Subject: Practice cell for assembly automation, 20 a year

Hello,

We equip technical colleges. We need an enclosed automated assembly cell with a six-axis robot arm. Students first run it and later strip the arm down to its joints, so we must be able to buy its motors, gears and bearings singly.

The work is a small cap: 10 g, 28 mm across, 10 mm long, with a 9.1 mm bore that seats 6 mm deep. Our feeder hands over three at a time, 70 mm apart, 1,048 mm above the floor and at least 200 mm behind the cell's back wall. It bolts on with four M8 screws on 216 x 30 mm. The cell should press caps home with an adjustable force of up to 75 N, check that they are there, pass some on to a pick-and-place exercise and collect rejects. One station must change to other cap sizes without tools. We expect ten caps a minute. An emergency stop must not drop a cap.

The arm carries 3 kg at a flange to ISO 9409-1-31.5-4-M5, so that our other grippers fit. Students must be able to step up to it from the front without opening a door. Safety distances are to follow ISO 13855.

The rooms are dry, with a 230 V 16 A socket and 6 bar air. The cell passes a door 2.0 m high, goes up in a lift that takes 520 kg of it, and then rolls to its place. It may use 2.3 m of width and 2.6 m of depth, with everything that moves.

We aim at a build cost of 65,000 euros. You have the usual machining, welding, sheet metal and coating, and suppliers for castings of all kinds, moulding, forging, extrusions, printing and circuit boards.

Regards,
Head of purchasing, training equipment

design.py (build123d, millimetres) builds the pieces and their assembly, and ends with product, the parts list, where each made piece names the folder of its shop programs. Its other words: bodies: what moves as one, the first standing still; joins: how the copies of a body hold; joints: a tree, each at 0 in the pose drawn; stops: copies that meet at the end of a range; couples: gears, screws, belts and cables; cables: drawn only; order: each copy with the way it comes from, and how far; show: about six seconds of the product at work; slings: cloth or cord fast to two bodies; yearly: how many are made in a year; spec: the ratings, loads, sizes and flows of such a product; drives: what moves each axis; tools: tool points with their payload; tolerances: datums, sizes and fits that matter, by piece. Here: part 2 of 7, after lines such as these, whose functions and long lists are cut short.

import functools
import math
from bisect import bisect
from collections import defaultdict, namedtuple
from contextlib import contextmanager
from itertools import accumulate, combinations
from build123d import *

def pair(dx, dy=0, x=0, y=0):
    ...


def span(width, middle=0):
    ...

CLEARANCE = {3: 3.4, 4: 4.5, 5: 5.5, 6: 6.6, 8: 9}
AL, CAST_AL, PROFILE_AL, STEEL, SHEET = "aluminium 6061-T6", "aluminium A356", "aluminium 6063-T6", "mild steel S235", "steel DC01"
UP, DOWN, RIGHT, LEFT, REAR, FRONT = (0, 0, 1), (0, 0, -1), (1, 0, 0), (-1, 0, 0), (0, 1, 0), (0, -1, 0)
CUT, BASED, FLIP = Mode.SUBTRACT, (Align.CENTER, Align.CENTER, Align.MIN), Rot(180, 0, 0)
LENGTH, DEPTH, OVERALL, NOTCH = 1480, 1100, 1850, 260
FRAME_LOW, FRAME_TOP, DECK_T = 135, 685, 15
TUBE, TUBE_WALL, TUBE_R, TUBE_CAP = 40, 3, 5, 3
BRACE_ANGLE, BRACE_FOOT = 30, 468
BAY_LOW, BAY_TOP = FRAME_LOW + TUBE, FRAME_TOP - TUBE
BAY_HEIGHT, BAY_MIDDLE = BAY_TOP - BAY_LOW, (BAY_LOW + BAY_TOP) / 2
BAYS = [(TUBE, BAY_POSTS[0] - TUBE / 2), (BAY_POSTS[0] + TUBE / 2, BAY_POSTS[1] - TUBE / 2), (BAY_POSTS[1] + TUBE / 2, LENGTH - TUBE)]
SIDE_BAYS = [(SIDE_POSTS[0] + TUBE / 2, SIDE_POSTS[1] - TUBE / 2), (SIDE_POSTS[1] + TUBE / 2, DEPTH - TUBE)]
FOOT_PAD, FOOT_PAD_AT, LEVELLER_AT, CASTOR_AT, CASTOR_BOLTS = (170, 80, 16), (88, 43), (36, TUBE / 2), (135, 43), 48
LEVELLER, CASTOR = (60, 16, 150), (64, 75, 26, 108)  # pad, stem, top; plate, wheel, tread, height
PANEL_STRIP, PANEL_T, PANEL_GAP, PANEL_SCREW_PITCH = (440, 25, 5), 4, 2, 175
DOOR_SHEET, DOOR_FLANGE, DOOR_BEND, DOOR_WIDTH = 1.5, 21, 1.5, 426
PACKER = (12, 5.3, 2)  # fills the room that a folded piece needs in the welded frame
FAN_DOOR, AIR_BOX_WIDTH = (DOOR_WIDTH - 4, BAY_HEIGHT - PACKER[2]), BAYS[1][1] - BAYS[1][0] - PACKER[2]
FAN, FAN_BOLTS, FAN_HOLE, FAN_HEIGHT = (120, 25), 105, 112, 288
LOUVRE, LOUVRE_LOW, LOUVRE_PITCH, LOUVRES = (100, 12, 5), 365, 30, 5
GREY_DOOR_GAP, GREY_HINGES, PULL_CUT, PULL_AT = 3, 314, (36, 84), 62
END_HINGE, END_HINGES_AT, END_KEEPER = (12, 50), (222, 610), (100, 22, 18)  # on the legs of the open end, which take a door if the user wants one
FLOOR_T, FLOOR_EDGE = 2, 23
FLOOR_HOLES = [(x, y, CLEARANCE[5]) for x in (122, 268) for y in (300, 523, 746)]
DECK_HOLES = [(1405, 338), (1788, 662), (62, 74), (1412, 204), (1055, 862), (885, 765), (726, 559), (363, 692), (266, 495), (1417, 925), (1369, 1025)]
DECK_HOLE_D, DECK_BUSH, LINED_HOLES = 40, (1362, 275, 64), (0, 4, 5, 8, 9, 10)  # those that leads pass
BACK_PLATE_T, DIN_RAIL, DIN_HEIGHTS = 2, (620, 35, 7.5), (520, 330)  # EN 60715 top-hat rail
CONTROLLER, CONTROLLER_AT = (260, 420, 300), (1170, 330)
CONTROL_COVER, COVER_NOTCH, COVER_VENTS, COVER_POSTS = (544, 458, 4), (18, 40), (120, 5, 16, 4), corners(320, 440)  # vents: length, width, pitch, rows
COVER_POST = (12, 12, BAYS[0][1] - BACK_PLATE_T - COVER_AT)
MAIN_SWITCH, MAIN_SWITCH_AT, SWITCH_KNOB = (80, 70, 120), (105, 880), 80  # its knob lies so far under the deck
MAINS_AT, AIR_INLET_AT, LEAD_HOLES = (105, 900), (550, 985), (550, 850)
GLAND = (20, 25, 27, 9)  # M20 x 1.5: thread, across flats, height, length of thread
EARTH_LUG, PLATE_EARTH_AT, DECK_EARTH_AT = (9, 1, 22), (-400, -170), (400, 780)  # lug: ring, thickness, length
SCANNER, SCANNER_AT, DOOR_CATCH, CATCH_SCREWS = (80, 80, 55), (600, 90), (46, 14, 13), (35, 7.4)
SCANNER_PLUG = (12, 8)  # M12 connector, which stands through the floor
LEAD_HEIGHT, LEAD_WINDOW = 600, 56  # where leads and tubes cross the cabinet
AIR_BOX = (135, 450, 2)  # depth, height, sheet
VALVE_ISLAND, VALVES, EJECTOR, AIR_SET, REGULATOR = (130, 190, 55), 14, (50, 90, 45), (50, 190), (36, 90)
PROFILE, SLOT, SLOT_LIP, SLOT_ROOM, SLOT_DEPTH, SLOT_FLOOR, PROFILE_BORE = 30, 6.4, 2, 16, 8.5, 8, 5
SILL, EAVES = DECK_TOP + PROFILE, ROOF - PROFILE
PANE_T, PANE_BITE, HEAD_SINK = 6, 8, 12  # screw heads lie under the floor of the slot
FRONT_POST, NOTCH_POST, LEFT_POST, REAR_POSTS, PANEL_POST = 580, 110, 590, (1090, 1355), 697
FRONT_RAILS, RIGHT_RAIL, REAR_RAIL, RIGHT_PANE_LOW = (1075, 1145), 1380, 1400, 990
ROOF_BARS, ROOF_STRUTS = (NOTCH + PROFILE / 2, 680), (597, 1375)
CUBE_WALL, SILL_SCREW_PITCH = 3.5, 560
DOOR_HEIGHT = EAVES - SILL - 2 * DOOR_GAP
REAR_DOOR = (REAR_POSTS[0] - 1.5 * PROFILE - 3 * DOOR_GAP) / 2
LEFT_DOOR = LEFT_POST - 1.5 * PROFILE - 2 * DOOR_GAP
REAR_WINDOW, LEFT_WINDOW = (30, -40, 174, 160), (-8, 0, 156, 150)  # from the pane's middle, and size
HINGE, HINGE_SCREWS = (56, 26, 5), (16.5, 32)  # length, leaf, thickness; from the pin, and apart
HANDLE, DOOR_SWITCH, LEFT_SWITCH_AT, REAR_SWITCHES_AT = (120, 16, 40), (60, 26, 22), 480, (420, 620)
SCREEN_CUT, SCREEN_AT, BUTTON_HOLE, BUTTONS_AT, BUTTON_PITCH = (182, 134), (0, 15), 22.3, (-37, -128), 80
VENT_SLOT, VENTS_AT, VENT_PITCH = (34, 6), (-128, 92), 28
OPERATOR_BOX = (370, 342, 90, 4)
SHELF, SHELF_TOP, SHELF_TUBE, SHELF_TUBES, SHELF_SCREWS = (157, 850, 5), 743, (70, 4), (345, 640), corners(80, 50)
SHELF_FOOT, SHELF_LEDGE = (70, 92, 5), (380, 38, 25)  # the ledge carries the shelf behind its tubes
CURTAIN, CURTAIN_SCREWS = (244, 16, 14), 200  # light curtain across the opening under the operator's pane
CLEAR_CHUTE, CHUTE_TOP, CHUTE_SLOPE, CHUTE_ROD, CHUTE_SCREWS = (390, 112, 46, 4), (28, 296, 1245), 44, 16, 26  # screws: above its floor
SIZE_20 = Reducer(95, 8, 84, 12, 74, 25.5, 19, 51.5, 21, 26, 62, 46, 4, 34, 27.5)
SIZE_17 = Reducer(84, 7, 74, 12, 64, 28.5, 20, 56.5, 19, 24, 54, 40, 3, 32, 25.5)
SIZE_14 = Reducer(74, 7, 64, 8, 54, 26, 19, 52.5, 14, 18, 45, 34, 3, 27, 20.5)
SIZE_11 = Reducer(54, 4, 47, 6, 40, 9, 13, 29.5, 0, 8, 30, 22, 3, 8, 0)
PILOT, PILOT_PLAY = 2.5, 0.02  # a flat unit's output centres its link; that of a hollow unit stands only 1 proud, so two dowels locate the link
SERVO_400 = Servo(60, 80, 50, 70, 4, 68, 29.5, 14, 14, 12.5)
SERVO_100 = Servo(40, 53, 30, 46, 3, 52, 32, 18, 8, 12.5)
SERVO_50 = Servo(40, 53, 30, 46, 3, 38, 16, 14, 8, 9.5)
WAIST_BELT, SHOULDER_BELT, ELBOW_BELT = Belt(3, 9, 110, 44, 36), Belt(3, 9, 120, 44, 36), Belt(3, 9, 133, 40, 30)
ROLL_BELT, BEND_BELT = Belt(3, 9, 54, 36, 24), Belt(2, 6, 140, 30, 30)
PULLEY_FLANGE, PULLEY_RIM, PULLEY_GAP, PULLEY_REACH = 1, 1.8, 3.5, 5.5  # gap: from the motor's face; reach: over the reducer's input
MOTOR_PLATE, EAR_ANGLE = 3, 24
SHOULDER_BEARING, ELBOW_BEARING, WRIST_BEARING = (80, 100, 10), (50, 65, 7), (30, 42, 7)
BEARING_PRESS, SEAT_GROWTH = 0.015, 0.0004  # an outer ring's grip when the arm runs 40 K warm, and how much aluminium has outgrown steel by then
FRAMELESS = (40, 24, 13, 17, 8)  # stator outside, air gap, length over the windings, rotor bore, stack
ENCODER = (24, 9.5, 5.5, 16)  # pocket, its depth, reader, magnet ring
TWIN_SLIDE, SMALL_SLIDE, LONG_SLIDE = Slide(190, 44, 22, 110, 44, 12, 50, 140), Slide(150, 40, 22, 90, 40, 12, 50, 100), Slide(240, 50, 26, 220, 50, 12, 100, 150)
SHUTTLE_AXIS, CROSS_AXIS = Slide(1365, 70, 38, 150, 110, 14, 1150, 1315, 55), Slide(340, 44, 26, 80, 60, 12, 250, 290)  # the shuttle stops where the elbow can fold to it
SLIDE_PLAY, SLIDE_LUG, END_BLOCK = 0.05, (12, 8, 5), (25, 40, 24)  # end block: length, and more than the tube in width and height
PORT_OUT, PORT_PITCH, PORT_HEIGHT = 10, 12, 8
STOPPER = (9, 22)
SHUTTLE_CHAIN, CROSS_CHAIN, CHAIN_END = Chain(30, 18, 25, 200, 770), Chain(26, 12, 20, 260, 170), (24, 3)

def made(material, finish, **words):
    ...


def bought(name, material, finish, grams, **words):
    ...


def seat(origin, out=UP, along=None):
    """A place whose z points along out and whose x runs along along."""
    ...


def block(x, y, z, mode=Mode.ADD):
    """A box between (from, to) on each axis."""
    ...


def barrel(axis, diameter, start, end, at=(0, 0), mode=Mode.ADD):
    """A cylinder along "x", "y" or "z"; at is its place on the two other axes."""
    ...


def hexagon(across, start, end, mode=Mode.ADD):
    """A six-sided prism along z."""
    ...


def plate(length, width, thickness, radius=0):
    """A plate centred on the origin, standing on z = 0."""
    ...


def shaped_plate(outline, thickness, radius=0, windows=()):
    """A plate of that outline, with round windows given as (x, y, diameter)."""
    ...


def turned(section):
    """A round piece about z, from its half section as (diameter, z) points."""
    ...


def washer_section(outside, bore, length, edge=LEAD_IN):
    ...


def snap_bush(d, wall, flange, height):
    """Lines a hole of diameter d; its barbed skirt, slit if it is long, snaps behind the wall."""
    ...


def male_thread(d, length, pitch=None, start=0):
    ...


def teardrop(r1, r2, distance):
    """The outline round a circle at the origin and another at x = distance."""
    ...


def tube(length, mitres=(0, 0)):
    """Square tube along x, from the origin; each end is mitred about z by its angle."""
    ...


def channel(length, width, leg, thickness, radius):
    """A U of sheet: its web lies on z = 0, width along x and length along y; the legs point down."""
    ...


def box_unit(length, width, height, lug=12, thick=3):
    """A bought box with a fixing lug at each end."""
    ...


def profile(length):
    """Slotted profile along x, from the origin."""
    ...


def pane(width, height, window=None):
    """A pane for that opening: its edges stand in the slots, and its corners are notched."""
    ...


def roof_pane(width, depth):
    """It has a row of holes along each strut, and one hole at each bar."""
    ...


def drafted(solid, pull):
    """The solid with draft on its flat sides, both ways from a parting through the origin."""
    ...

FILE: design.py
def drum(axis, diameter, start, end, pull, at=(0, 0)):
    """A cast barrel that lies in the parting, with draft on its ends."""
    with BuildPart() as piece:
        barrel(axis, diameter, start, end, at)
    ends = list(at)
    ends.insert("xyz".index(axis), (start + end) / 2)
    sizes = [abs(end - start) if a == axis else 2 * diameter for a in "xyz"]
    return piece.part & drafted(Pos(*ends) * Solid.make_box(*sizes, Plane((-sizes[0] / 2, -sizes[1] / 2, -sizes[2] / 2))), pull)


def lump(x, y, z, pull):
    """A cast block that lies in the parting."""
    with BuildPart() as piece:
        block(x, y, z)
    return drafted(piece.part, pull)


def pitch_radius(belt, teeth):
    return teeth * belt.pitch / math.tau


def centres(belt):
    """The distance between the pulleys that the belt's length gives."""
    r1, r2 = pitch_radius(belt, belt.driven), pitch_radius(belt, belt.driver)
    free = belt.teeth * belt.pitch - math.pi * (r1 + r2)
    return round((free + math.sqrt(free**2 - 8 * (r1 - r2) ** 2)) / 4, 1)


def input_end(unit):
    return unit.out + 1 - unit.length


def pulley_length(belt):
    return belt.width + 2 * PULLEY_FLANGE + (belt.pitch > 2)


def slide_ports(unit, end_blocks=False):
    """The mouths of both air fittings, on one side near the fixed end."""
    x, y = (-(unit.length + END_BLOCK[0]) / 2, (unit.width + END_BLOCK[1]) / 2) if end_blocks else (20 - unit.length / 2, unit.width / 2)
    return [(x + k * PORT_PITCH / 2, (y + PORT_OUT) * (-1 if unit is CROSS_AXIS else 1), PORT_HEIGHT) for k in (-1, 1)]


def stop_screw(d, length):
    """A stop screw or shock absorber with its lock nut."""
    with BuildPart() as screw:
        barrel("z", d, 0, length)
        hexagon(d + 4, 0, d / 3)
        hexagon(d / 2, length - 3, length, CUT)
    return screw.part


def slide_body(unit, end_blocks=False):
    """The cylinder, with the guide rail on its top; the table's lug runs in the slot, which stops it at both ends."""
    length, width, height = unit[:3]
    lug, lug_width, lug_depth = SLIDE_LUG
    with BuildPart() as body:
        block(span(length), span(width), (0, height - 6))
        block(span(length), span(width / 2 - 4), (0, height))
        block(span(length), span(width / 2), (height - 3, height))
        for y in span(width - 1.5):  # grooves for the reed switches
            for z in (height / 5, height / 2):
                block(span(length), span(1.5, y), span(2.5, z), CUT)
        start = unit.start - length / 2 + 4
        block((start, start + unit.stroke + lug), span(lug_width + 0.4), (height - lug_depth - 0.5, height), CUT)
        if end_blocks:  # with stop screws and shock absorbers
            for x in span(length + END_BLOCK[0]):
                add(plate(END_BLOCK[0], width + END_BLOCK[1], height + END_BLOCK[2], 5).moved(Pos(x, 0)))
                end, out = x + math.copysign(END_BLOCK[0] / 2, x), RIGHT if x > 0 else LEFT
                block((x, end + 6 * out[0]), span(width), (0, height - 4))  # end cover
                for y in span(width - 16):
                    barrel("x", 8, end + 3 * out[0], end + 6 * out[0], (y, height / 2 - 2), CUT)
                table_end = unit.start - length / 2 + (unit.stroke + unit.table) * (x > 0)
                for y in (-width / 2, 0, width / 2):  # they reach through the block, to where the table ends its stroke
                    add(stop_screw(12, 10).moved(seat((end, y, height + 8), out)))
                    barrel("x", 12, x, table_end, (y, height + 8))
        else:  # stroke adjuster
            add(stop_screw(8, 22).moved(seat((-length / 2, 0, height / 2 - 2), LEFT)))
        if unit is LONG_SLIDE:  # a shock absorber in a block at each end, along its upper side
            for x, out in ((STOPPER[0] / 2 - length / 2, LEFT), (length / 2 - 30, RIGHT)):
                block(span(STOPPER[0], x), (width / 2 - 2, width / 2 + STOPPER[1]), (0, height - 6))
                add(stop_screw(12, 30).moved(seat((x + out[0] * STOPPER[0] / 2, (width + STOPPER[1]) / 2, height / 2 - 3), out)))
        for x, y, z in slide_ports(unit, end_blocks):  # push-in fittings with throttles
            barrel("y", 8, y - math.copysign(PORT_OUT + 2, y), y, (x, z))
    return body.part


def slide_table(unit):
    """Its mounting face lies table_height above the rail."""
    lug, lug_width, lug_depth = SLIDE_LUG
    with BuildPart() as table:
        block(span(unit.table), span(unit.table_width), (-5.7, unit.table_height))
        block(span(unit.table), span(unit.width / 2 + 2 * SLIDE_PLAY), (-3 - SLIDE_PLAY, SLIDE_PLAY), CUT)
        block(span(unit.table), span(unit.width / 2 - 3), (-6, 0), CUT)
        block((4 - unit.table / 2, 4 - unit.table / 2 + lug), span(lug_width), (-lug_depth, 1))
        for x in span(unit.table - 12):  # seams of its end caps
            for y in span(unit.table_width):
                block(span(1, x), span(2, y), (-6, unit.table_height), CUT)
    return table.part


def drag_chain(chain, rise):
    """Its fixed end lies at the origin; it runs along x, turns up by rise and comes back. The links are drawn as one"""
    width, height, link, lower, upper = chain
    radius, wall = rise / 2, 2.5
    with BuildPart() as piece:
        with BuildSketch(Plane.XZ):
            with BuildLine() as line:
                Line((0, height / 2), (lower, height / 2))
                CenterArc((lower, height / 2 + radius), radius, -90, 180)
                Line((lower, height / 2 + rise), (lower - upper, height / 2 + rise))
            trace(line.line, height)
        extrude(amount=width / 2, both=True)
        with BuildSketch(Plane.XZ):  # the room for the tubes
            trace(line.line, height - wall)
        extrude(amount=width / 2 - wall, both=True, mode=CUT)
        for x, z in ((0, 0), (lower - upper, rise)):  # end brackets
            block((x - CHAIN_END[0], x), span(width), (z, z + CHAIN_END[1]))
        windows = [(x + link / 2, 0, height / 2) for x in range(link, lower, link)] + [(lower - x - link / 2, 0, height / 2 + rise) for x in range(0, upper - link, link)]
        with Locations(*windows):
            Box(0.7 * link, width - 2 * wall, height, mode=CUT)
        with Locations(*[Pos(lower, 0, height / 2 + radius) * Rot(0, angle, 0) * Pos(0, 0, radius) for angle in (22.5, 67.5, 112.5, 157.5)]):
            Box(0.4 * link, width - 2 * wall, height + 2, mode=CUT)
        with Locations(*[(x - link / 2, y, z) for x, _, z in windows for y in span(width)]):
            Cylinder(0.3 * height, 2, rotation=(90, 0, 0), mode=CUT)
    return piece.part


# ---- Cabinet
TEAL, DOOR_GREEN, SMOKED, LILAC = "#7fb0ac paint", "#1d7a12 paint", "#77747c clear", "#786a86 clear"
BRACE_LENGTH = round((BAY_TOP - BRACE_FOOT) / math.sin(math.radians(BRACE_ANGLE)), 1)


@made(STEEL, TEAL)
def make_bottom_long_rail():
    return tube(LENGTH - TUBE, (45, -45))


@made(STEEL, TEAL)
def make_bottom_end_rail():
    return tube(DEPTH - TUBE, (45, -45))


@made(STEEL, TEAL)
def make_bearer():
    return tube(DEPTH - 2 * TUBE)


@made(STEEL, TEAL)
def make_leg():
    return tube(BAY_HEIGHT)


@made(STEEL, TEAL)
def make_hinge_leg():
    return tube(BAY_HEIGHT)


@made(STEEL, TEAL)
def make_catch_leg():
    return tube(BAY_HEIGHT)


@made(STEEL, TEAL)
def make_bay_leg():
    return tube(BAY_HEIGHT)


@made(STEEL, TEAL)
def make_top_end_rail():
    return tube(DEPTH - 2 * TUBE_CAP)


@made(STEEL, TEAL)
def make_top_long_rail():
    return tube(LENGTH - 2 * TUBE)


@made(STEEL, TEAL)
def make_overhang_arm():
    return tube(OVERALL - LENGTH - TUBE_CAP)


@made(STEEL, TEAL)
def make_overhang_rail():
    return tube(DEPTH - NOTCH - 2 * TUBE)


@made(STEEL, TEAL)
def make_brace():
    return tube(BRACE_LENGTH, (BRACE_ANGLE, BRACE_ANGLE - 90))


@made(STEEL, TEAL)
def make_tube_cap():
    return shaped_plate(box_corners(TUBE - 1, TUBE - 1), TUBE_CAP, TUBE_R, [(0, 0, 12)])


@made(STEEL, TEAL)
def make_panel_strip():
    return plate(*PANEL_STRIP)


@made(STEEL, "#a09a9c paint")
def make_foot_pad():
    return plate(*FOOT_PAD)


def box_corners(length, width):
    return [(-length / 2, -width / 2), (length / 2, -width / 2), (length / 2, width / 2), (-length / 2, width / 2)]


@bought("machine foot M16, pad 60, with lock nut", "steel", "zinc steel", 480, threads=male_thread(LEVELLER[1], 90, start=LEVELLER[2]))
def make_levelling_foot():
    pad, stem, top = LEVELLER
    with BuildPart() as foot:
        add(turned([(0, 0), (pad - 8, 0), (pad - 8, 16), (pad, 18), (pad, 34), (pad - 4, 36), (30, 38), (30, 44), (stem, 44), (stem, top - 1), (stem - 2, top), (0, top)]))
        for z in (44, FRAME_LOW - FOOT_PAD[2] - 8):
            hexagon(24, z, z + 8)
    return foot.part


@bought("swivel castor, 75 cast nylon wheel, square plate 64, 250 kg", "steel", "#2a2ac8 paint", 620)
def make_castor():
    side, wheel, tread, height = CASTOR
    with BuildPart() as castor:
        add(plate(side, side, 4, 6).moved(Pos(0, 0, -4)))
        barrel("z", 50, -16, -4)
        for y in span(tread + 5):
            with BuildSketch(Plane.XZ.offset(y - 1.5)):
                Polygon((-18, -15), (18, -15), (34, wheel / 2 - height - 8), (14, wheel / 2 - height - 8), align=None)
            extrude(amount=3)
        barrel("y", 10, -tread / 2 - 7, tread / 2 + 7, (22, wheel / 2 - height))
        barrel("y", wheel, *span(tread), (22, wheel / 2 - height))
    return castor.part


DECK_OUTLINE = [(0, 0), (LENGTH, 0), (LENGTH, NOTCH), (OVERALL, NOTCH), (OVERALL, DEPTH), (0, DEPTH)]


@made(AL, "#ff8c1e paint")
def make_deck():
    return shaped_plate(DECK_OUTLINE, DECK_T, 0, [(*at, DECK_HOLE_D) for at in DECK_HOLES] + [DECK_BUSH])


@bought("snap-in cable grommet for a 64 hole, 15 panel", "PA6", "#dcdce6 plastic", 12)
def make_deck_bush():
    return snap_bush(DECK_BUSH[2], DECK_T, DECK_BUSH[2] + 12, 4)


@bought("snap-in cable grommet for a 40 hole, 15 panel", "PA6", "#8a8a8a plastic", 5)
def make_deck_liner():
    return snap_bush(DECK_HOLE_D, DECK_T, DECK_HOLE_D + 4, 1.5)


@bought("snap-in cable grommet for a 56 hole, 2 panel", "PA6", "black plastic", 4)
def make_plate_grommet():
    return snap_bush(LEAD_WINDOW, BACK_PLATE_T, LEAD_WINDOW + 6, 2)


@bought("cable gland M20 x 1.5, cable 7 to 13 mm, nylon, IP68", "PA6", "black plastic", 14, threads=male_thread(GLAND[0], GLAND[3], 1.5))
def make_cable_gland():
    thread, across, height, length = GLAND
    with BuildPart() as gland:
        add(turned([(0, -length), (thread, -length), (thread, 0), (across - 1, 0), (across - 1, 0.7 * height), (15, height), (0, height)]))
        hexagon(across, 0, 6.5)
        hexagon(across, 7.5, 17)
        Hole(thread / 4)
    return gland.part


@bought("lock nut M20 x 1.5 for cable glands", "PA6", "black plastic", 2, threads=[{"male": False, "d": GLAND[0], "pitch": 1.5, "from": [0, 0, 0], "to": [0, 0, 6]}])
def make_gland_nut():
    with BuildPart() as nut:
        hexagon(GLAND[1] + 1, 0, 6)
        Hole(GLAND[0] / 2)
    return nut.part


def floor_sheet(bay, *inlets):
    """The floor of one bay, with its inlets given as (x, y, diameter) in the cabinet."""
    start, end = BAYS[bay]
    return shaped_plate(box_corners(end - start - 3 * PANEL_GAP, DEPTH - 2 * FLOOR_EDGE), FLOOR_T, 3, [(x - (start + end) / 2, y - DEPTH / 2, d) for x, y, d in inlets])


@made(SHEET, "#e6eaff paint")
def make_left_floor():
    return floor_sheet(0, (*MAINS_AT, GLAND[0] + 0.4), *FLOOR_HOLES)


@made(SHEET, "#d8d2e6 paint")
def make_middle_floor():
    return floor_sheet(1, (*AIR_INLET_AT, GLAND[0] + 0.4), (*SCANNER_AT, GLAND[0]))


@made(SHEET, "#ffffc0 paint")
def make_right_floor():
    return floor_sheet(2)


@made("acrylic", LILAC)
def make_bay_pane():
    return plate(BAYS[1][1] - BAYS[1][0] - 2 * PANEL_GAP, BAY_HEIGHT - 2 * PANEL_GAP, PANEL_T, 3)


@made("acrylic", LILAC)
def make_side_pane():
    return plate(SIDE_BAYS[1][1] - SIDE_BAYS[1][0] - 2 * PANEL_GAP, BAY_HEIGHT - 2 * PANEL_GAP, PANEL_T, 3)


@made(SHEET, DOOR_GREEN)
def make_side_panel():
    return plate(SIDE_BAYS[0][1] - SIDE_BAYS[0][0] - 2 * PANEL_GAP, BAY_HEIGHT - 2 * PANEL_GAP, DOOR_SHEET, 3)


def louvre(z):
    """A hood that stands on z and opens toward -x, which is down on the door."""
    length, width, height = LOUVRE
    foot = [(-width / 2, -length / 2, z), (width / 2, -length / 2, z), (width / 2, length / 2, z), (-width / 2, length / 2, z)]
    ridge = [(-width / 2, height - length / 2, z + height), (-width / 2, length / 2 - height, z + height)]
    sides = [foot, [foot[0], foot[1], ridge[0]], [foot[1], foot[2], ridge[1], ridge[0]], [foot[2], foot[3], ridge[1]], [foot[3], foot[0], ridge[0], ridge[1]]]
    return Solid(Shell([Face(Wire.make_polygon(side)) for side in sides])).fix()


@made(SHEET, DOOR_GREEN)
def make_fan_door():
    with BuildPart() as door:
        add(channel(*FAN_DOOR, DOOR_FLANGE, DOOR_SHEET, DOOR_BEND))
        barrel("z", FAN_HOLE, 0, DOOR_SHEET, (FAN_HEIGHT - BAY_MIDDLE, 0), CUT)
        with Locations(*[(LOUVRE_LOW - BAY_MIDDLE + k * LOUVRE_PITCH, 0) for k in range(LOUVRES)]):
            add(louvre(DOOR_SHEET))
            add(louvre(0), mode=CUT)
    return door.part


@bought("axial fan 120 x 25, 24 V 3 W, with finger guard", "PBT-GF30", "#262626 plastic", 160)
def make_door_fan():
    side, thick = FAN
    with BuildPart() as fan:
        add(plate(side, side, thick, 6))
        Hole(FAN_HOLE / 2)
        barrel("z", 48, 1, thick - 1)
        with Locations((0, 0, thick / 2)):
            with PolarLocations(side / 3 - 1, 7):
                Box(37, 32, 1.5, rotation=(30, 0, 0))
        with BuildSketch():  # finger guard
            for radius in (47, 39, 31):
                Circle(radius + 0.6)
                Circle(radius - 0.6, mode=CUT)
            Rectangle(side, 1.6)
            Rectangle(1.6, side)
        extrude(amount=1.5)
    return fan.part


@made(SHEET, "#bdbdbd paint")
def make_grey_door():
    with BuildPart() as door:
        add(channel(DOOR_WIDTH - 2, BAY_HEIGHT - 2 * GREY_DOOR_GAP, DOOR_FLANGE, FLOOR_T, FLOOR_T))
        block(span(PULL_CUT[1]), span(PULL_CUT[0], DOOR_WIDTH / 2 - PULL_AT), (0, FLOOR_T), CUT)
    return door.part


@bought("flush pull 56 x 106", "zinc", "#555555 paint", 140)
def make_flush_pull():
    with BuildPart() as pull:
        add(plate(PULL_CUT[1] + 22, PULL_CUT[0] + 20, 3, 6))
        block(span(PULL_CUT[1] - 0.6), span(PULL_CUT[0] - 0.6), (-16, 0))
        block((-PULL_CUT[1] / 2 + 4, 10), span(PULL_CUT[0] - 8), (-13, 3), CUT)
    return pull.part


@made(SHEET, "#d8d2e6 paint")
def make_back_plate():
    return shaped_plate(box_corners(DEPTH - 2 * FLOOR_EDGE + 2, BAY_HEIGHT - 10), BACK_PLATE_T, 3, [(DEPTH / 2 - y, LEAD_HEIGHT - BAY_MIDDLE, LEAD_WINDOW) for y in LEAD_HOLES])


@made("PC", "clear")
def make_control_cover():
    """Two of them, edge to edge, shut the switchgear off from the open end of the cabinet. Leads pass in the notches where they meet."""
    (width, height, thickness), (length, slot, pitch, rows) = CONTROL_COVER, COVER_VENTS
    with BuildPart() as cover:
        with BuildSketch():
            Rectangle(width, height)
            with Locations(*pair(0, height, width / 2)):
                RectangleRounded(2 * COVER_NOTCH[0], 2 * COVER_NOTCH[1], 10, mode=CUT)
            with Locations(*pair(0, height - 130)):
                with GridLocations(length + 30, pitch, 2, rows):
                    SlotOverall(length, slot, mode=CUT)
        extrude(amount=thickness)
    return cover.part


@made(AL, "aluminium")
def make_cover_post():
    return plate(*COVER_POST)


@bought("enclosed rotary main switch 230 V 25 A, 2 poles, padlockable, IP65", "PC", "#b8bcc0 plastic", 320)
def make_main_switch():
    with BuildPart() as switch:
        add(box_unit(*MAIN_SWITCH))
        barrel("y", 56, 0, MAIN_SWITCH[1] / 2 + 6, (0, SWITCH_KNOB))
        block(span(12), (0, MAIN_SWITCH[1] / 2 + 24), span(50, SWITCH_KNOB))
    return switch.part

@bought("spacer washer 5.3 x 12 x 2, from a set of 0.5 to 4 thick", "steel", "zinc steel", 1.4)
def make_packer():
    return turned(washer_section(*PACKER, 0.2))


@bought("tubular cable lug for an M4 screw, 2.5 mm2 wire, tinned", "copper", "bright steel", 1)
def make_earth_lug():
    eye, thickness, length = EARTH_LUG
    with BuildPart() as lug:
        barrel("z", eye, 0, thickness)
        block((0, length / 2 + 2), span(4), (0, thickness))
        barrel("x", 5, length / 2, length, (0, 2.7))
    return lug.part


@bought("safety laser scanner 24 V 4 W, 275 degrees, 3 m field, two outputs", "aluminium A380", "#f0c814 paint", 670)
def make_floor_scanner():
    with BuildPart() as scanner:
        add(box_unit(*SCANNER))
        barrel("z", SCANNER[1] - 10, SCANNER[2], SCANNER[2] + 30)
        barrel("z", SCANNER_PLUG[0], -SCANNER_PLUG[1], 0)
    return scanner.part


@bought("magnetic catch 46 x 14, 4 kg", "ABS", "white plastic", 14)
def make_door_catch():
    length, width, height = DOOR_CATCH
    with BuildPart() as catch:
        block(span(length), (0.8, width), (0, 3))
        block(span(24), (0.8, width), (0, height))
        block(span(20), (0, width), (4, height - 1))  # the poles, which hold the steel door
    return catch.part


@bought("top-hat rail 35 x 7.5, EN 60715, 620 long", "steel", "zinc steel", 210)
def make_mounting_rail():
    length, width, height = DIN_RAIL
    with BuildPart() as rail:
        block(span(length), span(27), (0, height))
        block(span(length), span(width), (height - 1, height))
        block(span(length), span(25), (1, height), CUT)
    return rail.part


def rail_device(width, height, depth):
    """A device whose foot clips round the lips of a top-hat rail"""
    lip = DIN_RAIL[2]
    with BuildPart() as device:
        block(span(width), span(height), (lip - 3, 0.7 * depth))
        block(span(width), span(height / 2), (lip, depth))
        block(span(width), span(DIN_RAIL[1]), (lip - 1, lip), CUT)
        block(span(width), span(DIN_RAIL[1] - 1), (0, lip), CUT)
    return device.part


RAIL_DEVICES = {
    "Main breaker": (36, 85, 75), "Drive contactor": (45, 80, 90), "Power supply": (63, 125, 115), "Safety relay": (45, 100, 115),
    "Logic controller": (180, 90, 85), "Terminal row": (240, 56, 50),
}


@bought("circuit breaker with earth leakage trip 230 V 16 A 30 mA, 2 poles, lockable, finger-safe, for rail", "PA6", "#f0f0f0 plastic", 220)
def make_main_breaker():
    return rail_device(*RAIL_DEVICES["Main breaker"])


@bought("contactor 230 V 18 A, 24 V coil, mirror contact, finger-safe, for rail", "PA6", "#404448 plastic", 350)
def make_drive_contactor():
    return rail_device(*RAIL_DEVICES["Drive contactor"])


@bought("power supply 230 V to 24 V 10 A 240 W, short-circuit proof, finger-safe, for rail", "PA6", "#b8bcc0 plastic", 1000)
def make_power_supply():
    return rail_device(*RAIL_DEVICES["Power supply"])


@bought("programmable safety relay 24 V, eight two-channel inputs, monitored manual reset with exit timer, instant and delayed outputs, for rail", "PA6", "#f0c814 plastic", 200)
def make_safety_relay():
    return rail_device(*RAIL_DEVICES["Safety relay"])


@bought("PLC 24 V, 40 inputs, 32 transistor outputs, Ethernet, for rail", "PA6", "#50545a plastic", 750)
def make_logic_controller():
    return rail_device(*RAIL_DEVICES["Logic controller"])


@bought("row of 40 rail terminals 2.5 mm2, 24 A, with earth terminals and 2 A fuse terminals", "PA6", "#9a9ea4 plastic", 380)
def make_terminal_row():
    return rail_device(*RAIL_DEVICES["Terminal row"])


@bought("six-axis servo controller 230 V 2.5 kVA, six drives, separate control supply, brake outputs, stop input, safe torque off", "steel", "#e0c8e4 paint", 11000)
def make_arm_controller():
    return box_unit(*CONTROLLER)


@made(SHEET, "#cfc9d2 paint")
def make_air_box():
    return channel(AIR_BOX[1], AIR_BOX_WIDTH, AIR_BOX[0], AIR_BOX[2], AIR_BOX[2])


@bought("valve island, fourteen 5/2 solenoid valves 24 V 1 W, two pressure zones, 0.7 MPa", "aluminium 6061", "#8a8a90 paint", 1900)
def make_valve_island():
    length, width, height = VALVE_ISLAND
    with BuildPart() as island:
        add(box_unit(length, width, 22))
        with Locations((0, 0, 22)):
            with GridLocations(0, width // VALVES, 1, VALVES):
                Box(length - 20, 11, height - 22, align=BASED)
    return island.part


@bought("vacuum ejector block, four stations with latching valves, check valves and switches, 24 V 4 W, 85 kPa", "aluminium 6061", "#77777b paint", 450)
def make_vacuum_ejector():
    return box_unit(*EJECTOR)


def air_unit(side, height):
    """A square head with its knob above, its bowl below and a gauge in front."""
    with BuildPart() as unit:
        add(box_unit(side, side, side))
        barrel("y", 0.7 * side, 0, 0.4 * height, (0, side / 2))
        barrel("y", 0.85 * side, -0.6 * height, 0, (0, side / 2))
        barrel("z", 0.8 * side, side, side + 12)
    return unit.part


@bought("filter regulator G1/4 with gauge, shut-off, branch port and 24 V dump valve, 0.05 to 0.85 MPa", "aluminium 6061", "#9a50c8 paint", 620)
def make_air_set():
    return air_unit(*AIR_SET)


@bought("precision regulator G1/8 with gauge and reverse-flow check valve, 0.01 to 0.7 MPa", "aluminium 6061", "#56565c paint", 180)
def make_air_regulator():
    return air_unit(*REGULATOR)


# ---- Guard
BLACK, HALF = "#1c1c1c anodised aluminium", PROFILE / 2
GUARD_LENGTHS = {
    "Front sill": LENGTH, "Notch sill": NOTCH - PROFILE, "Step sill": OVERALL - LENGTH + PROFILE, "Right sill": DEPTH - NOTCH - PROFILE,
    "Rear sill": REAR_POSTS[1] + HALF, "Left sill": DEPTH - 2 * PROFILE,
    **dict.fromkeys(("Front corner post", "Front post", "Plain post", "Step post", "Rear corner post", "Rear post", "Hinge post"), EAVES - SILL),
    "Panel post": EAVES - RIGHT_RAIL - HALF, "Front rail": FRONT_POST - 3 * HALF, "Right rail": DEPTH - NOTCH - 2 * PROFILE, "Rear rail": OVERALL - REAR_POSTS[1] - 3 * HALF,
    "Front eaves": LENGTH - 2 * PROFILE, "Notch eaves": NOTCH - PROFILE, "Left eaves": DEPTH - 2 * PROFILE, "Right eaves": DEPTH - NOTCH - 2 * PROFILE,
    **dict.fromkeys(("Rear eaves", "Front roof bar", "Middle roof bar"), OVERALL - 2 * PROFILE),
    "Short roof strut": NOTCH - PROFILE, "Roof strut": ROOF_BARS[1] - ROOF_BARS[0] - PROFILE,
    "Hinge stile": DOOR_HEIGHT, "Lock stile": DOOR_HEIGHT, "Rear door rail": REAR_DOOR - 2 * PROFILE, "Left door rail": LEFT_DOOR - 2 * PROFILE,
}
ROOF_COLUMNS = [(PROFILE, ROOF_STRUTS[0] - HALF), (ROOF_STRUTS[0] + HALF, ROOF_STRUTS[1] - HALF), (ROOF_STRUTS[1] + HALF, OVERALL - PROFILE)]
OPENINGS = {  # from and to, across and up each pane
    "Front lower pane": ((PROFILE, FRONT_POST - HALF), (SILL, FRONT_RAILS[0] - HALF)),
    "Front upper pane": ((PROFILE, FRONT_POST - HALF), (FRONT_RAILS[1] + HALF, EAVES)),
    "Left pane": ((LEFT_POST + HALF, DEPTH - PROFILE), (SILL, EAVES)),
    "Rear pane": ((REAR_POSTS[0] + HALF, REAR_POSTS[1] - HALF), (SILL, EAVES)),
    "Rear upper pane": ((REAR_POSTS[1] + HALF, OVERALL - PROFILE), (REAR_RAIL + HALF, EAVES)),
    "Right lower pane": ((NOTCH + PROFILE, DEPTH - PROFILE), (RIGHT_PANE_LOW, RIGHT_RAIL - HALF)),
    "Right upper pane": ((NOTCH + PROFILE, PANEL_POST - HALF), (RIGHT_RAIL + HALF, EAVES)),
    "Operator pane": ((PANEL_POST + HALF, DEPTH - PROFILE), (RIGHT_RAIL + HALF, EAVES)),
    "Front left roof pane": (ROOF_COLUMNS[0], (PROFILE, NOTCH)),
    "Front right roof pane": ((ROOF_COLUMNS[1][0], LENGTH - PROFILE), (PROFILE, NOTCH)),
    **{f"{side} roof pane": (column, (0, GUARD_LENGTHS["Roof strut"])) for side, column in zip(("Left", "Middle", "Right"), ROOF_COLUMNS)},
}


def opening(name):
    return [to - start for start, to in OPENINGS[name]]


@made(PROFILE_AL, BLACK)
def make_front_sill():
    return profile(GUARD_LENGTHS["Front sill"])


@made(PROFILE_AL, BLACK)
def make_notch_sill():
    return profile(GUARD_LENGTHS["Notch sill"])


@made(PROFILE_AL, BLACK)
def make_step_sill():
    return profile(GUARD_LENGTHS["Step sill"])


@made(PROFILE_AL, BLACK)
def make_right_sill():
    return profile(GUARD_LENGTHS["Right sill"])


@made(PROFILE_AL, BLACK)
def make_rear_sill():
    return profile(GUARD_LENGTHS["Rear sill"])


@made(PROFILE_AL, BLACK)
def make_left_sill():
    return profile(GUARD_LENGTHS["Left sill"])


@made(PROFILE_AL, BLACK)
def make_front_corner_post():
    return profile(GUARD_LENGTHS["Front corner post"])


@made(PROFILE_AL, BLACK)
def make_front_post():
    return profile(GUARD_LENGTHS["Front post"])


@made(PROFILE_AL, BLACK)
def make_plain_post():
    return profile(GUARD_LENGTHS["Plain post"])


@made(PROFILE_AL, BLACK)
def make_step_post():
    return profile(GUARD_LENGTHS["Step post"])


@made(PROFILE_AL, BLACK)
def make_rear_corner_post():
    return profile(GUARD_LENGTHS["Rear corner post"])


@made(PROFILE_AL, BLACK)
def make_rear_post():
    return profile(GUARD_LENGTHS["Rear post"])


@made(PROFILE_AL, BLACK)
def make_hinge_post():
    return profile(GUARD_LENGTHS["Hinge post"])


@made(PROFILE_AL, BLACK)
def make_panel_post():
    return profile(GUARD_LENGTHS["Panel post"])


@made(PROFILE_AL, BLACK)
def make_front_rail():
    return profile(GUARD_LENGTHS["Front rail"])


@made(PROFILE_AL, BLACK)
def make_right_rail():
    return profile(GUARD_LENGTHS["Right rail"])


@made(PROFILE_AL, BLACK)
def make_rear_rail():
    return profile(GUARD_LENGTHS["Rear rail"])


@made(PROFILE_AL, BLACK)
def make_front_eaves():
    return profile(GUARD_LENGTHS["Front eaves"])


@made(PROFILE_AL, BLACK)
def make_notch_eaves():
    return profile(GUARD_LENGTHS["Notch eaves"])


@made(PROFILE_AL, BLACK)
def make_left_eaves():
    return profile(GUARD_LENGTHS["Left eaves"])


@made(PROFILE_AL, BLACK)
def make_right_eaves():
    return profile(GUARD_LENGTHS["Right eaves"])


@made(PROFILE_AL, BLACK)
def make_rear_eaves():
    return profile(GUARD_LENGTHS["Rear eaves"])


@made(PROFILE_AL, BLACK)
def make_front_roof_bar():
    return profile(GUARD_LENGTHS["Front roof bar"])


@made(PROFILE_AL, BLACK)
def make_middle_roof_bar():
    return profile(GUARD_LENGTHS["Middle roof bar"])


@made(PROFILE_AL, BLACK)
def make_short_roof_strut():
    return profile(GUARD_LENGTHS["Short roof strut"])


@made(PROFILE_AL, BLACK)
def make_roof_strut():
    return profile(GUARD_LENGTHS["Roof strut"])


@made(PROFILE_AL, BLACK)
def make_hinge_stile():
    return profile(GUARD_LENGTHS["Hinge stile"])


@made(PROFILE_AL, BLACK)
def make_lock_stile():
    return profile(GUARD_LENGTHS["Lock stile"])


@made(PROFILE_AL, BLACK)
def make_rear_door_rail():
    return profile(GUARD_LENGTHS["Rear door rail"])


@made(PROFILE_AL, BLACK)
def make_left_door_rail():
    return profile(GUARD_LENGTHS["Left door rail"])


@made("acrylic", SMOKED)
def make_front_lower_pane():
    return pane(*opening("Front lower pane"))


@made("acrylic", SMOKED)
def make_front_upper_pane():
    return pane(*opening("Front upper pane"))


@made("acrylic", SMOKED)
def make_left_pane():
    return pane(*opening("Left pane"))


@made("acrylic", SMOKED)
def make_rear_pane():
    return pane(*opening("Rear pane"))


@made("acrylic", SMOKED)
def make_rear_upper_pane():
    return pane(*opening("Rear upper pane"))


@made("acrylic", SMOKED)
def make_right_lower_pane():
    return pane(*opening("Right lower pane"))


@made("acrylic", SMOKED)
def make_right_upper_pane():
    return pane(*opening("Right upper pane"))


@made("acrylic", SMOKED)
def make_front_left_roof_pane():
    return roof_pane(*opening("Front left roof pane"))


@made("acrylic", SMOKED)
def make_front_right_roof_pane():
    return roof_pane(*opening("Front right roof pane"))


@made("acrylic", SMOKED)
def make_left_roof_pane():
    return roof_pane(*opening("Left roof pane"))


@made("acrylic", SMOKED)
def make_middle_roof_pane():
    return roof_pane(*opening("Middle roof pane"))


@made("acrylic", SMOKED)
def make_right_roof_pane():
    return roof_pane(*opening("Right roof pane"))


@made("acrylic", SMOKED)
def make_door_pane():
    return pane(REAR_DOOR - 2 * PROFILE, DOOR_HEIGHT - 2 * PROFILE)


@made("acrylic", SMOKED)
def make_hatch_door_pane():
    return pane(REAR_DOOR - 2 * PROFILE, DOOR_HEIGHT - 2 * PROFILE, REAR_WINDOW)


@made("acrylic", SMOKED)
def make_left_door_pane():
    return pane(LEFT_DOOR - 2 * PROFILE, DOOR_HEIGHT - 2 * PROFILE, LEFT_WINDOW)


BUTTON_SPOTS = [(BUTTONS_AT[0] + k * BUTTON_PITCH, BUTTONS_AT[1]) for k in (-1, 0, 1)]


@made("acrylic", LILAC)
def make_operator_pane():
    with BuildPart() as face:
        add(pane(*opening("Operator pane"), (*SCREEN_AT, *SCREEN_CUT)))
        with BuildSketch():
            with Locations(*BUTTON_SPOTS):
                Circle(BUTTON_HOLE / 2)
            with Locations(VENTS_AT):
                with GridLocations(0, VENT_PITCH, 1, 5):
                    SlotOverall(*VENT_SLOT)
        extrude(amount=PANE_T, mode=CUT)
    return face.part


@made("acrylic", SMOKED)
def make_operator_box():
    return channel(*OPERATOR_BOX, 2 * OPERATOR_BOX[3])


@bought("touch panel 7 inch, 24 V 8 W, Ethernet", "ABS", "#8c8890 plastic", 600)
def make_touch_panel():
    with BuildPart() as panel:
        add(plate(SCREEN_CUT[0] + 24, SCREEN_CUT[1] + 14, 4, 5))
        add(plate(SCREEN_CUT[0] - 1, SCREEN_CUT[1] - 1, 32, 8).moved(Pos(0, 0, -32)))
        block(span(154), span(90), (3, 4), CUT)
    return panel.part


BUTTON_THREAD = {"d": 22, "pitch": 1, "from": [0, 0, 0], "to": [0, 0, -14]}


def push_button(head):
    return turned([(0, -44), (20, -44), (20, -14), (22, -14), (22, 0), (29, 0), (29, 5), *head, (0, head[-1][1])])


@bought("push button 22, flush, 1 NO, 24 V 3 A", "PA6", "#c8ccd0 plastic", 40, threads=[{"male": True, **BUTTON_THREAD}])
def make_start_button():
    return push_button([(23, 7), (22, 9)])


@bought("push button 22, flush, blue, 1 NO, 24 V 3 A", "PA6", "#9ab0d8 plastic", 40, threads=[{"male": True, **BUTTON_THREAD}])
def make_reset_button():
    return push_button([(23, 7), (22, 9)])


@bought("safety light curtain, sender or receiver, type 4, 14 mm resolution, 240 high, 24 V 2 W", "aluminium 6061", "#2a2a2a paint", 110)
def make_light_curtain():
    with BuildPart() as bar:
        add(plate(*CURTAIN, 2))
        block(span(CURTAIN_SCREWS - 12), span(6), (CURTAIN[2] - 1, CURTAIN[2]), CUT)
    return bar.part


@bought("mushroom stop button 22, latching, 2 NC, 24 V 3 A", "PA6", "#c81e1e plastic", 55, threads=[{"male": True, **BUTTON_THREAD}])
def make_stop_button():
    return push_button([(18, 6), (18, 14), (32, 16), (32, 22), (24, 26)])


@bought("ring nut M22 x 1 for push buttons", "PA6", "black plastic", 3, threads=[{"male": False, **BUTTON_THREAD, "to": [0, 0, 6]}])
def make_button_nut():
    return turned(washer_section(29, 22, 6))


@bought("three-way corner cube for 30 x 30 profile, M6", "aluminium A380", "black paint", 40)
def make_corner_cube():
    inner = HALF - CUBE_WALL
    with BuildPart() as cube:
        Box(PROFILE, PROFILE, PROFILE)
        Box(2 * inner, 2 * inner, 2 * inner, mode=CUT)
        for axis, side in (("x", -1), ("y", -1), ("z", 1)):  # the screws go in through these
            barrel(axis, 11.5, 0, side * HALF, mode=CUT)
            barrel(axis, CLEARANCE[6], 0, -side * HALF, mode=CUT)
    return cube.part


def hinge_leaf(door):
    """The door's leaf lies toward +x and has the middle knuckle; the frame's has the pin."""
    length, leaf, thick = HINGE
    side = 1 if door else -1
    with BuildPart() as half:
        block((side * (thick + 0.3), side * leaf), span(length), (0, thick))
        for y in [span(length / 2 - 0.2)] if door else [(-length / 2, -length / 4), (length / 4, length / 2)]:
            block((side * 0.5, side * leaf), y, (0, thick))
            barrel("y", 2 * thick - 0.4, *y, (0, thick))
        barrel("y", 5.2 if door else 5, *span(length), (0, thick), CUT if door else Mode.ADD)
    return half.part


@bought("profile hinge 56 x 52, zinc, opens to 180 degrees", "zinc", "#3a3a3a paint", 50)
def make_guard_hinge_frame_leaf():
    return hinge_leaf(door=False)


@bought("profile hinge 56 x 52, zinc, opens to 180 degrees", "zinc", "#3a3a3a paint", 40)
def make_guard_hinge_door_leaf():
    return hinge_leaf(door=True)


@bought("cabinet hinge 56 x 52, zinc, opens to 180 degrees", "zinc", "#14962a paint", 50)
def make_cabinet_hinge_frame_leaf():
    return hinge_leaf(door=False)


@bought("cabinet hinge 56 x 52, zinc, opens to 180 degrees", "zinc", "#a85a32 paint", 40)
def make_cabinet_hinge_door_leaf():
    return hinge_leaf(door=True)


@bought("weld-on hinge socket 12 x 50 for a 6 pin", "steel", "#8a6a28 paint", 45)
def make_end_hinge():
    d, length = END_HINGE
    with BuildPart() as socket:
        block(span(length), span(d / 2), (0, d / 2))
        barrel("x", d, *span(length), (0, d / 2 + 2))
        barrel("x", d / 2, *span(length), (0, d / 2 + 2), CUT)
    return socket.part


@bought("weld-on keeper for a flush latch, 100 x 22", "steel", "#1414a0 paint", 110)
def make_end_keeper():
    length, width, height = END_KEEPER
    with BuildPart() as keeper:
        add(plate(length, width, height, 2))
        block(span(length - 30), span(width), (3, height - 3), CUT)
        for x in span(length):
            block(span(24, x), span(width), (3, height), CUT)
    return keeper.part


@bought("bridge handle, holes 120 apart", "PA6-GF30", "#3a3a3a plastic", 45)
def make_door_handle():
    holes, width, height = HANDLE
    with BuildPart() as handle:
        with BuildSketch(Plane.YZ):
            Polygon((-holes / 2 - 10, 0), (holes / 2 + 10, 0), (holes / 2 + 10, 10), (holes / 2 - 8, 10), (holes / 2 - 18, height), (18 - holes / 2, height), (8 - holes / 2, 10), (-holes / 2 - 10, 10), align=None)
            with Locations((0, 0)):
                Trapezoid(holes - 30, height - 10, 72, align=(Align.CENTER, Align.MIN), mode=CUT)
        extrude(amount=width / 2, both=True)
    return handle.part


SWITCH_NAME = "coded door interlock switch with 30 N magnetic catch and slot actuator, 24 V, 2 channels"


@bought(SWITCH_NAME, "PA6-GF30", "#3a3a3a plastic", 8)
def make_door_actuator():
    return plate(DOOR_SWITCH[0] - 20, SLOT - 0.2, SLOT_DEPTH)


@bought(SWITCH_NAME, "PA6-GF30", "#3a3a3a plastic", 60)
def make_door_switch():
    length, width, depth = DOOR_SWITCH
    with BuildPart() as switch:
        block(span(length), (-width - 10, 10), (0, 6))
        block(span(length - 26), (-width - 10, -12), (0, depth))
    return switch.part


@made("acrylic", "#c8c8c8 clear")
def make_shelf_tube():
    side, wall = SHELF_TUBE
    with BuildPart() as piece:
        with BuildSketch(Plane.YZ):
            RectangleRounded(side, side, wall)
            Rectangle(side - 2 * wall, side - 2 * wall, mode=CUT)
        extrude(amount=SHELF[0])
    return piece.part


@made("acrylic", "#c8c8c8 clear")
def make_shelf_foot():
    return plate(*SHELF_FOOT, 3)


@made("acrylic", "#c8c8c8 clear")
def make_shelf_ledge():
    return plate(*SHELF_LEDGE, 3)


@made("acrylic", "#c8c8c8 clear")
def make_shelf():
    return shaped_plate(box_corners(*SHELF[:2]), SHELF[2], 3, [(x, y - NOTCH - SHELF[1] / 2, 22) for x in (-25, 35) for y in SHELF_TUBES])


@made("acrylic", SMOKED)
def make_clear_chute():
    return channel(*CLEAR_CHUTE, 2 * CLEAR_CHUTE[3])


CHUTE_ROD_LENGTH = CHUTE_TOP[1] - CLEAR_CHUTE[1] / 2 - PROFILE


@made(AL, "aluminium")
def make_chute_rod():
    return plate(CHUTE_ROD, CHUTE_ROD, CHUTE_ROD_LENGTH)


# ---- Arm: bought drive parts
def reducer_housing(unit):
    with BuildPart() as case:
        barrel("z", unit.body, -unit.depth, unit.out - (1 if unit.bore else PILOT + 0.5))
        chamfer(case.edges(), 0.8)
        barrel("z", unit.flange, 0, unit.thick)
        barrel("z", unit.output + 0.9, 2, unit.out, mode=CUT)  # the output turns in here, on its crossed rollers
        Hole(unit.shaft / 2 + 0.45)
    return case.part


def reducer_output(unit):
    return turned(washer_section(unit.output, unit.shaft + 0.9, unit.out - 2.3)).moved(Pos(0, 0, 2.3))


def reducer_input(unit):
    with BuildPart() as shaft:
        barrel("z", unit.shaft, input_end(unit), unit.out + (1 if unit.bore else -1))
        if unit.bore:
            barrel("z", unit.input, input_end(unit), -unit.depth - 0.4)
            Hole(unit.bore / 2)
        else:
            block((unit.shaft / 2 - 0.5, unit.shaft), span(unit.shaft), (input_end(unit), -unit.depth), CUT)  # flat
    return shaft.part


def servo_stator(motor):
    with BuildPart() as case:
        with BuildSketch():
            Rectangle(motor.square, motor.square)
            Circle(motor.across / 2, mode=Mode.INTERSECT)
        extrude(amount=-motor.stator)
        barrel("z", motor.pilot, 0, MOTOR_PLATE - 0.5)
        barrel("z", 0.55 * motor.square + 0.8, -10, 6 - motor.stator, mode=CUT)  # air gap round the rotor
        barrel("z", motor.shaft + 0.2, -10, MOTOR_PLATE, mode=CUT)
    return case.part


def servo_rotor(motor):
    with BuildPart() as rotor:
        barrel("z", 0.55 * motor.square, -10.2, 6.2 - motor.stator)
        barrel("z", motor.shaft, -11, motor.shaft_out)
        block((motor.shaft / 2 - 0.5, motor.shaft), span(motor.shaft), (MOTOR_PLATE, motor.shaft_out), CUT)  # flat
    return rotor.part


def servo_brake(motor):
    return turned(washer_section(motor.square - 1, 0, motor.brake)).moved(Pos(0, 0, -motor.stator - motor.brake))


def servo_encoder(motor):
    return turned(washer_section(0.8 * motor.square, 0, motor.encoder, 2)).moved(Pos(0, 0, -motor.stator - motor.brake - motor.encoder))


def toothed_wheel(belt, teeth):
    radius, length = pitch_radius(belt, teeth) - 0.127 * belt.pitch, pulley_length(belt)
    flange = PULLEY_FLANGE - 0.2 * (belt.pitch == 2)
    with BuildPart() as wheel:
        with BuildSketch():
            Circle(radius)
            with PolarLocations(radius, teeth):
                Circle(0.33 * belt.pitch, mode=CUT)
        extrude(amount=length)
        for z in (0, length - flange):
            barrel("z", 2 * (radius + PULLEY_RIM), z, z + flange)
    return wheel.part


def motor_pulley(belt, motor):
    with BuildPart() as pulley:
        add(toothed_wheel(belt, belt.driver))
        with BuildSketch():
            Circle(motor.shaft / 2 + 0.01)
            with Locations((motor.shaft - 0.49, 0)):
                Rectangle(motor.shaft, motor.shaft, mode=CUT)  # drives on the shaft's flat
        extrude(amount=motor.shaft_out - PULLEY_GAP, mode=CUT)
    return pulley.part


def input_pulley(belt, unit):
    with BuildPart() as pulley:
        add(toothed_wheel(belt, belt.driven))
        barrel("z", unit.input + 0.02, 0, PULLEY_REACH, mode=CUT)
        barrel("z", unit.input, PULLEY_REACH + 3, pulley_length(belt), mode=CUT)
        Hole(unit.bore / 2)
    return pulley.part


def toothed_belt(belt):
    """Round both pulleys, the driven one at the origin. The teeth that lie in the pulleys' grooves are left out"""
    r1, r2, distance = *(pitch_radius(belt, n) - 0.127 * belt.pitch for n in (belt.driven, belt.driver)), centres(belt)
    lean = math.degrees(math.asin((r1 - r2) / distance))
    with BuildPart() as loop:
        with BuildSketch():
            add(teardrop(r1 + 0.4 * belt.pitch, r2 + 0.4 * belt.pitch, distance))
            add(teardrop(r1, r2, distance), mode=CUT)
            runs = [Rot(0, 0, -side * lean) * Pos(k * belt.pitch, side * r1) for side in (-1, 1) for k in range(3, int(distance / belt.pitch) - 2)]
            with Locations(*runs):
                Rectangle(0.55 * belt.pitch, 0.66 * belt.pitch)
        extrude(amount=belt.width / 2, both=True)
    return loop.part


def bearing_ring(sizes, outer):
    bore, outside, width = sizes
    middle = (bore + outside) / 2
    return turned(washer_section(outside, middle + 0.1, width, 0.3) if outer else washer_section(middle - 0.1, bore, width, 0.3))


def bearing_seat(sizes):
    """The bore that the outer ring is shrunk into."""
    return round(sizes[1] * (1 - SEAT_GROWTH) - BEARING_PRESS, 3)


REDUCER_NAMES = {
    "waist": "strain wave reducer, hollow unit 20, 80 to 1, 34 N m, bore 21",
    "shoulder": "strain wave reducer, high-torque hollow unit 20, 100 to 1, 52 N m, bore 21",
    "elbow": "strain wave reducer, hollow unit 17, 100 to 1, 24 N m, bore 19",
    "roll": "strain wave reducer, hollow unit 14, 50 to 1, 5.4 N m, bore 14",
    "bend": "strain wave reducer, flat unit 11 with input shaft, 100 to 1, 5 N m",
    "flange": "strain wave reducer, flat unit 11 with input shaft, 50 to 1, 3.5 N m",
}
SERVO_NAMES = {
    "waist": "AC servo motor 200 V 400 W, 1.27 N m, 6000 rpm, flange 60, short shaft, 24 V spring brake, multi-turn absolute encoder, leads with keyed plugs",
    "shoulder": "AC servo motor 200 V 400 W, 1.27 N m, 6000 rpm, flange 60, short shaft, 24 V spring brake, multi-turn absolute encoder, leads with keyed plugs",
    "elbow": "AC servo motor 200 V 100 W, 0.32 N m, 6000 rpm, flange 40, short shaft, 24 V spring brake, multi-turn absolute encoder, leads with keyed plugs",
    "wrist": "AC servo motor 200 V 50 W, 0.16 N m, 6000 rpm, flange 40, short shaft, 24 V spring brake, multi-turn absolute encoder, leads with keyed plugs",
}


@bought(REDUCER_NAMES["waist"], "alloy steel", "grey steel", 938)
def make_waist_reducer_housing():
    return reducer_housing(SIZE_20)


@bought(REDUCER_NAMES["waist"], "bearing steel", "bright steel", 276)
def make_waist_reducer_output():
    return reducer_output(SIZE_20)


@bought(REDUCER_NAMES["waist"], "alloy steel", "bright steel", 120)
def make_waist_reducer_input():
    return reducer_input(SIZE_20)


@bought(REDUCER_NAMES["shoulder"], "alloy steel", "grey steel", 938)
def make_shoulder_reducer_housing():
    return reducer_housing(SIZE_20)


@bought(REDUCER_NAMES["shoulder"], "bearing steel", "bright steel", 276)
def make_shoulder_reducer_output():
    return reducer_output(SIZE_20)


@bought(REDUCER_NAMES["shoulder"], "alloy steel", "bright steel", 120)
def make_shoulder_reducer_input():
    return reducer_input(SIZE_20)


@bought(REDUCER_NAMES["elbow"], "alloy steel", "grey steel", 680)
def make_elbow_reducer_housing():
    return reducer_housing(SIZE_17)


@bought(REDUCER_NAMES["elbow"], "bearing steel", "bright steel", 200)
def make_elbow_reducer_output():
    return reducer_output(SIZE_17)


@bought(REDUCER_NAMES["elbow"], "alloy steel", "bright steel", 120)
def make_elbow_reducer_input():
    return reducer_input(SIZE_17)


@bought(REDUCER_NAMES["roll"], "alloy steel", "grey steel", 483)
def make_roll_reducer_housing():
    return reducer_housing(SIZE_14)


@bought(REDUCER_NAMES["roll"], "bearing steel", "bright steel", 142)
def make_roll_reducer_output():
    return reducer_output(SIZE_14)


@bought(REDUCER_NAMES["roll"], "alloy steel", "bright steel", 74)
def make_roll_reducer_input():
    return reducer_input(SIZE_14)


@bought(REDUCER_NAMES["bend"], "alloy steel", "grey steel", 115)
def make_bend_reducer_housing():
    return reducer_housing(SIZE_11)


@bought(REDUCER_NAMES["bend"], "bearing steel", "bright steel", 45)
def make_bend_reducer_output():
    return reducer_output(SIZE_11)


@bought(REDUCER_NAMES["bend"], "alloy steel", "bright steel", 12)
def make_bend_reducer_input():
    return reducer_input(SIZE_11)


@bought(REDUCER_NAMES["flange"], "alloy steel", "blackened steel", 115)
def make_flange_reducer_housing():
    return reducer_housing(SIZE_11)


@bought(REDUCER_NAMES["flange"], "bearing steel", "bright steel", 45)
def make_flange_reducer_output():
    return reducer_output(SIZE_11)


@bought(REDUCER_NAMES["flange"], "alloy steel", "bright steel", 12)
def make_flange_reducer_input():
    return reducer_input(SIZE_11)


@bought(SERVO_NAMES["waist"], "steel", "black paint", 800)
def make_waist_motor_stator():
    return servo_stator(SERVO_400)


@bought(SERVO_NAMES["waist"], "steel", "bright steel", 240)
def make_waist_motor_rotor():
    return servo_rotor(SERVO_400)


@bought(SERVO_NAMES["waist"], "steel", "grey steel", 400)
def make_waist_motor_brake():
    return servo_brake(SERVO_400)


@bought(SERVO_NAMES["waist"], "PBT-GF30", "#b02018 plastic", 60)
def make_waist_motor_encoder():
    return servo_encoder(SERVO_400)


@bought(SERVO_NAMES["shoulder"], "steel", "black paint", 800)
def make_shoulder_motor_stator():
    return servo_stator(SERVO_400)


@bought(SERVO_NAMES["shoulder"], "steel", "bright steel", 240)
def make_shoulder_motor_rotor():
    return servo_rotor(SERVO_400)


@bought(SERVO_NAMES["shoulder"], "steel", "grey steel", 400)
def make_shoulder_motor_brake():
    return servo_brake(SERVO_400)


@bought(SERVO_NAMES["shoulder"], "PBT-GF30", "#b02018 plastic", 60)
def make_shoulder_motor_encoder():
    return servo_encoder(SERVO_400)


@bought(SERVO_NAMES["elbow"], "steel", "black paint", 290)
def make_elbow_motor_stator():
    return servo_stator(SERVO_100)


@bought(SERVO_NAMES["elbow"], "steel", "bright steel", 80)
def make_elbow_motor_rotor():
    return servo_rotor(SERVO_100)


@bought(SERVO_NAMES["elbow"], "steel", "grey steel", 200)
def make_elbow_motor_brake():
    return servo_brake(SERVO_100)


@bought(SERVO_NAMES["elbow"], "PBT-GF30", "#b02018 plastic", 30)
def make_elbow_motor_encoder():
    return servo_encoder(SERVO_100)


@bought(SERVO_NAMES["wrist"], "steel", "black paint", 200)
def make_wrist_motor_stator():
    return servo_stator(SERVO_50)


@bought(SERVO_NAMES["wrist"], "steel", "bright steel", 50)
def make_wrist_motor_rotor():
    return servo_rotor(SERVO_50)


@bought(SERVO_NAMES["wrist"], "steel", "grey steel", 110)
def make_wrist_motor_brake():
    return servo_brake(SERVO_50)


@bought(SERVO_NAMES["wrist"], "PBT-GF30", "#b02018 plastic", 25)
def make_wrist_motor_encoder():
    return servo_encoder(SERVO_50)


@bought("timing pulley HTD 3M, 36 teeth, bore 14 with flat", "aluminium 6061", "aluminium", 24)
def make_large_motor_pulley():
    return motor_pulley(WAIST_BELT, SERVO_400)


@bought("timing pulley HTD 3M, 30 teeth, bore 8 with flat", "aluminium 6061", "aluminium", 18)
def make_elbow_motor_pulley():
    return motor_pulley(ELBOW_BELT, SERVO_100)


@bought("timing pulley HTD 3M, 24 teeth, bore 8 with flat", "aluminium 6061", "aluminium", 12)
def make_roll_motor_pulley():
    return motor_pulley(ROLL_BELT, SERVO_50)


@bought("timing pulley GT2, 30 teeth, bore 8 with flat", "aluminium 6061", "aluminium", 6)
def make_bend_pulley():
    return motor_pulley(BEND_BELT, SERVO_50)


@bought("timing pulley HTD 3M, 44 teeth, bore 21, flange mounted", "aluminium 6061", "aluminium", 20)
def make_large_input_pulley():
    return input_pulley(WAIST_BELT, SIZE_20)


@bought("timing pulley HTD 3M, 40 teeth, bore 19, flange mounted", "aluminium 6061", "aluminium", 15)
def make_elbow_input_pulley():
    return input_pulley(ELBOW_BELT, SIZE_17)


@bought("timing pulley HTD 3M, 36 teeth, bore 14, flange mounted", "aluminium 6061", "aluminium", 14)
def make_roll_input_pulley():
    return input_pulley(ROLL_BELT, SIZE_14)


@bought("timing belt round-tooth 3 mm, 9 wide, endless, 330 long, 110 teeth", "rubber", "black rubber", 9, flexible=True)
def make_waist_belt():
    return toothed_belt(WAIST_BELT)


@bought("timing belt round-tooth 3 mm, 9 wide, endless, 360 long, 120 teeth", "rubber", "black rubber", 10, flexible=True)
def make_shoulder_belt():
    return toothed_belt(SHOULDER_BELT)

@bought("timing belt round-tooth 3 mm, 9 wide, endless, 399 long, 133 teeth", "rubber", "black rubber", 11, flexible=True)
def make_elbow_belt():
    return toothed_belt(ELBOW_BELT)


@bought("timing belt round-tooth 3 mm, 9 wide, endless, 162 long, 54 teeth", "rubber", "black rubber", 5, flexible=True)
def make_roll_belt():
    return toothed_belt(ROLL_BELT)


@bought("timing belt round-tooth 2 mm, 6 wide, endless, 280 long, 140 teeth", "rubber", "black rubber", 4, flexible=True)
def make_bend_belt():
    return toothed_belt(BEND_BELT)


@bought("sealed ball bearing 6816-2RS C4, 80 x 100 x 10", "bearing steel", "bright steel", 90)
def make_shoulder_bearing_outer_ring():
    return bearing_ring(SHOULDER_BEARING, outer=True)


@bought("sealed ball bearing 6816-2RS C4, 80 x 100 x 10", "bearing steel", "bright steel", 65)
def make_shoulder_bearing_inner_ring():
    return bearing_ring(SHOULDER_BEARING, outer=False)


@bought("sealed ball bearing 6810-2RS C4, 50 x 65 x 7", "bearing steel", "bright steel", 30)
def make_elbow_bearing_outer_ring():
    return bearing_ring(ELBOW_BEARING, outer=True)


@bought("sealed ball bearing 6810-2RS C4, 50 x 65 x 7", "bearing steel", "bright steel", 22)
def make_elbow_bearing_inner_ring():
    return bearing_ring(ELBOW_BEARING, outer=False)


@bought("sealed ball bearing 6806-2RS C4, 30 x 42 x 7", "bearing steel", "bright steel", 15)
def make_wrist_bearing_outer_ring():
    return bearing_ring(WRIST_BEARING, outer=True)


@bought("sealed ball bearing 6806-2RS C4, 30 x 42 x 7", "bearing steel", "bright steel", 11)
def make_wrist_bearing_inner_ring():
    return bearing_ring(WRIST_BEARING, outer=False)


@bought("frameless servo motor 40 x 13, 200 V 50 W, 0.1 N m, 6000 rpm", "electrical steel", "copper", 55)
def make_flange_motor_stator():
    return turned(washer_section(FRAMELESS[0], FRAMELESS[1] + 0.4, FRAMELESS[2]))


@bought("frameless servo motor 40 x 13, 200 V 50 W, 0.1 N m, 6000 rpm", "steel", "bright steel", 13)
def make_flange_motor_rotor():
    return turned(washer_section(FRAMELESS[1] - 0.4, FRAMELESS[3], FRAMELESS[4], 0.2))


ENCODER_NAME = "magnetic encoder ring and reader 24, absolute 17 bit, with a Wiegand counter of 65536 turns that needs no battery, 5 V"


@bought(ENCODER_NAME, "FR4", "#1c6b3a plastic", 5)
def make_flange_encoder_reader():
    return turned(washer_section(ENCODER[0] - 0.1, 0, ENCODER[2], 0.2))
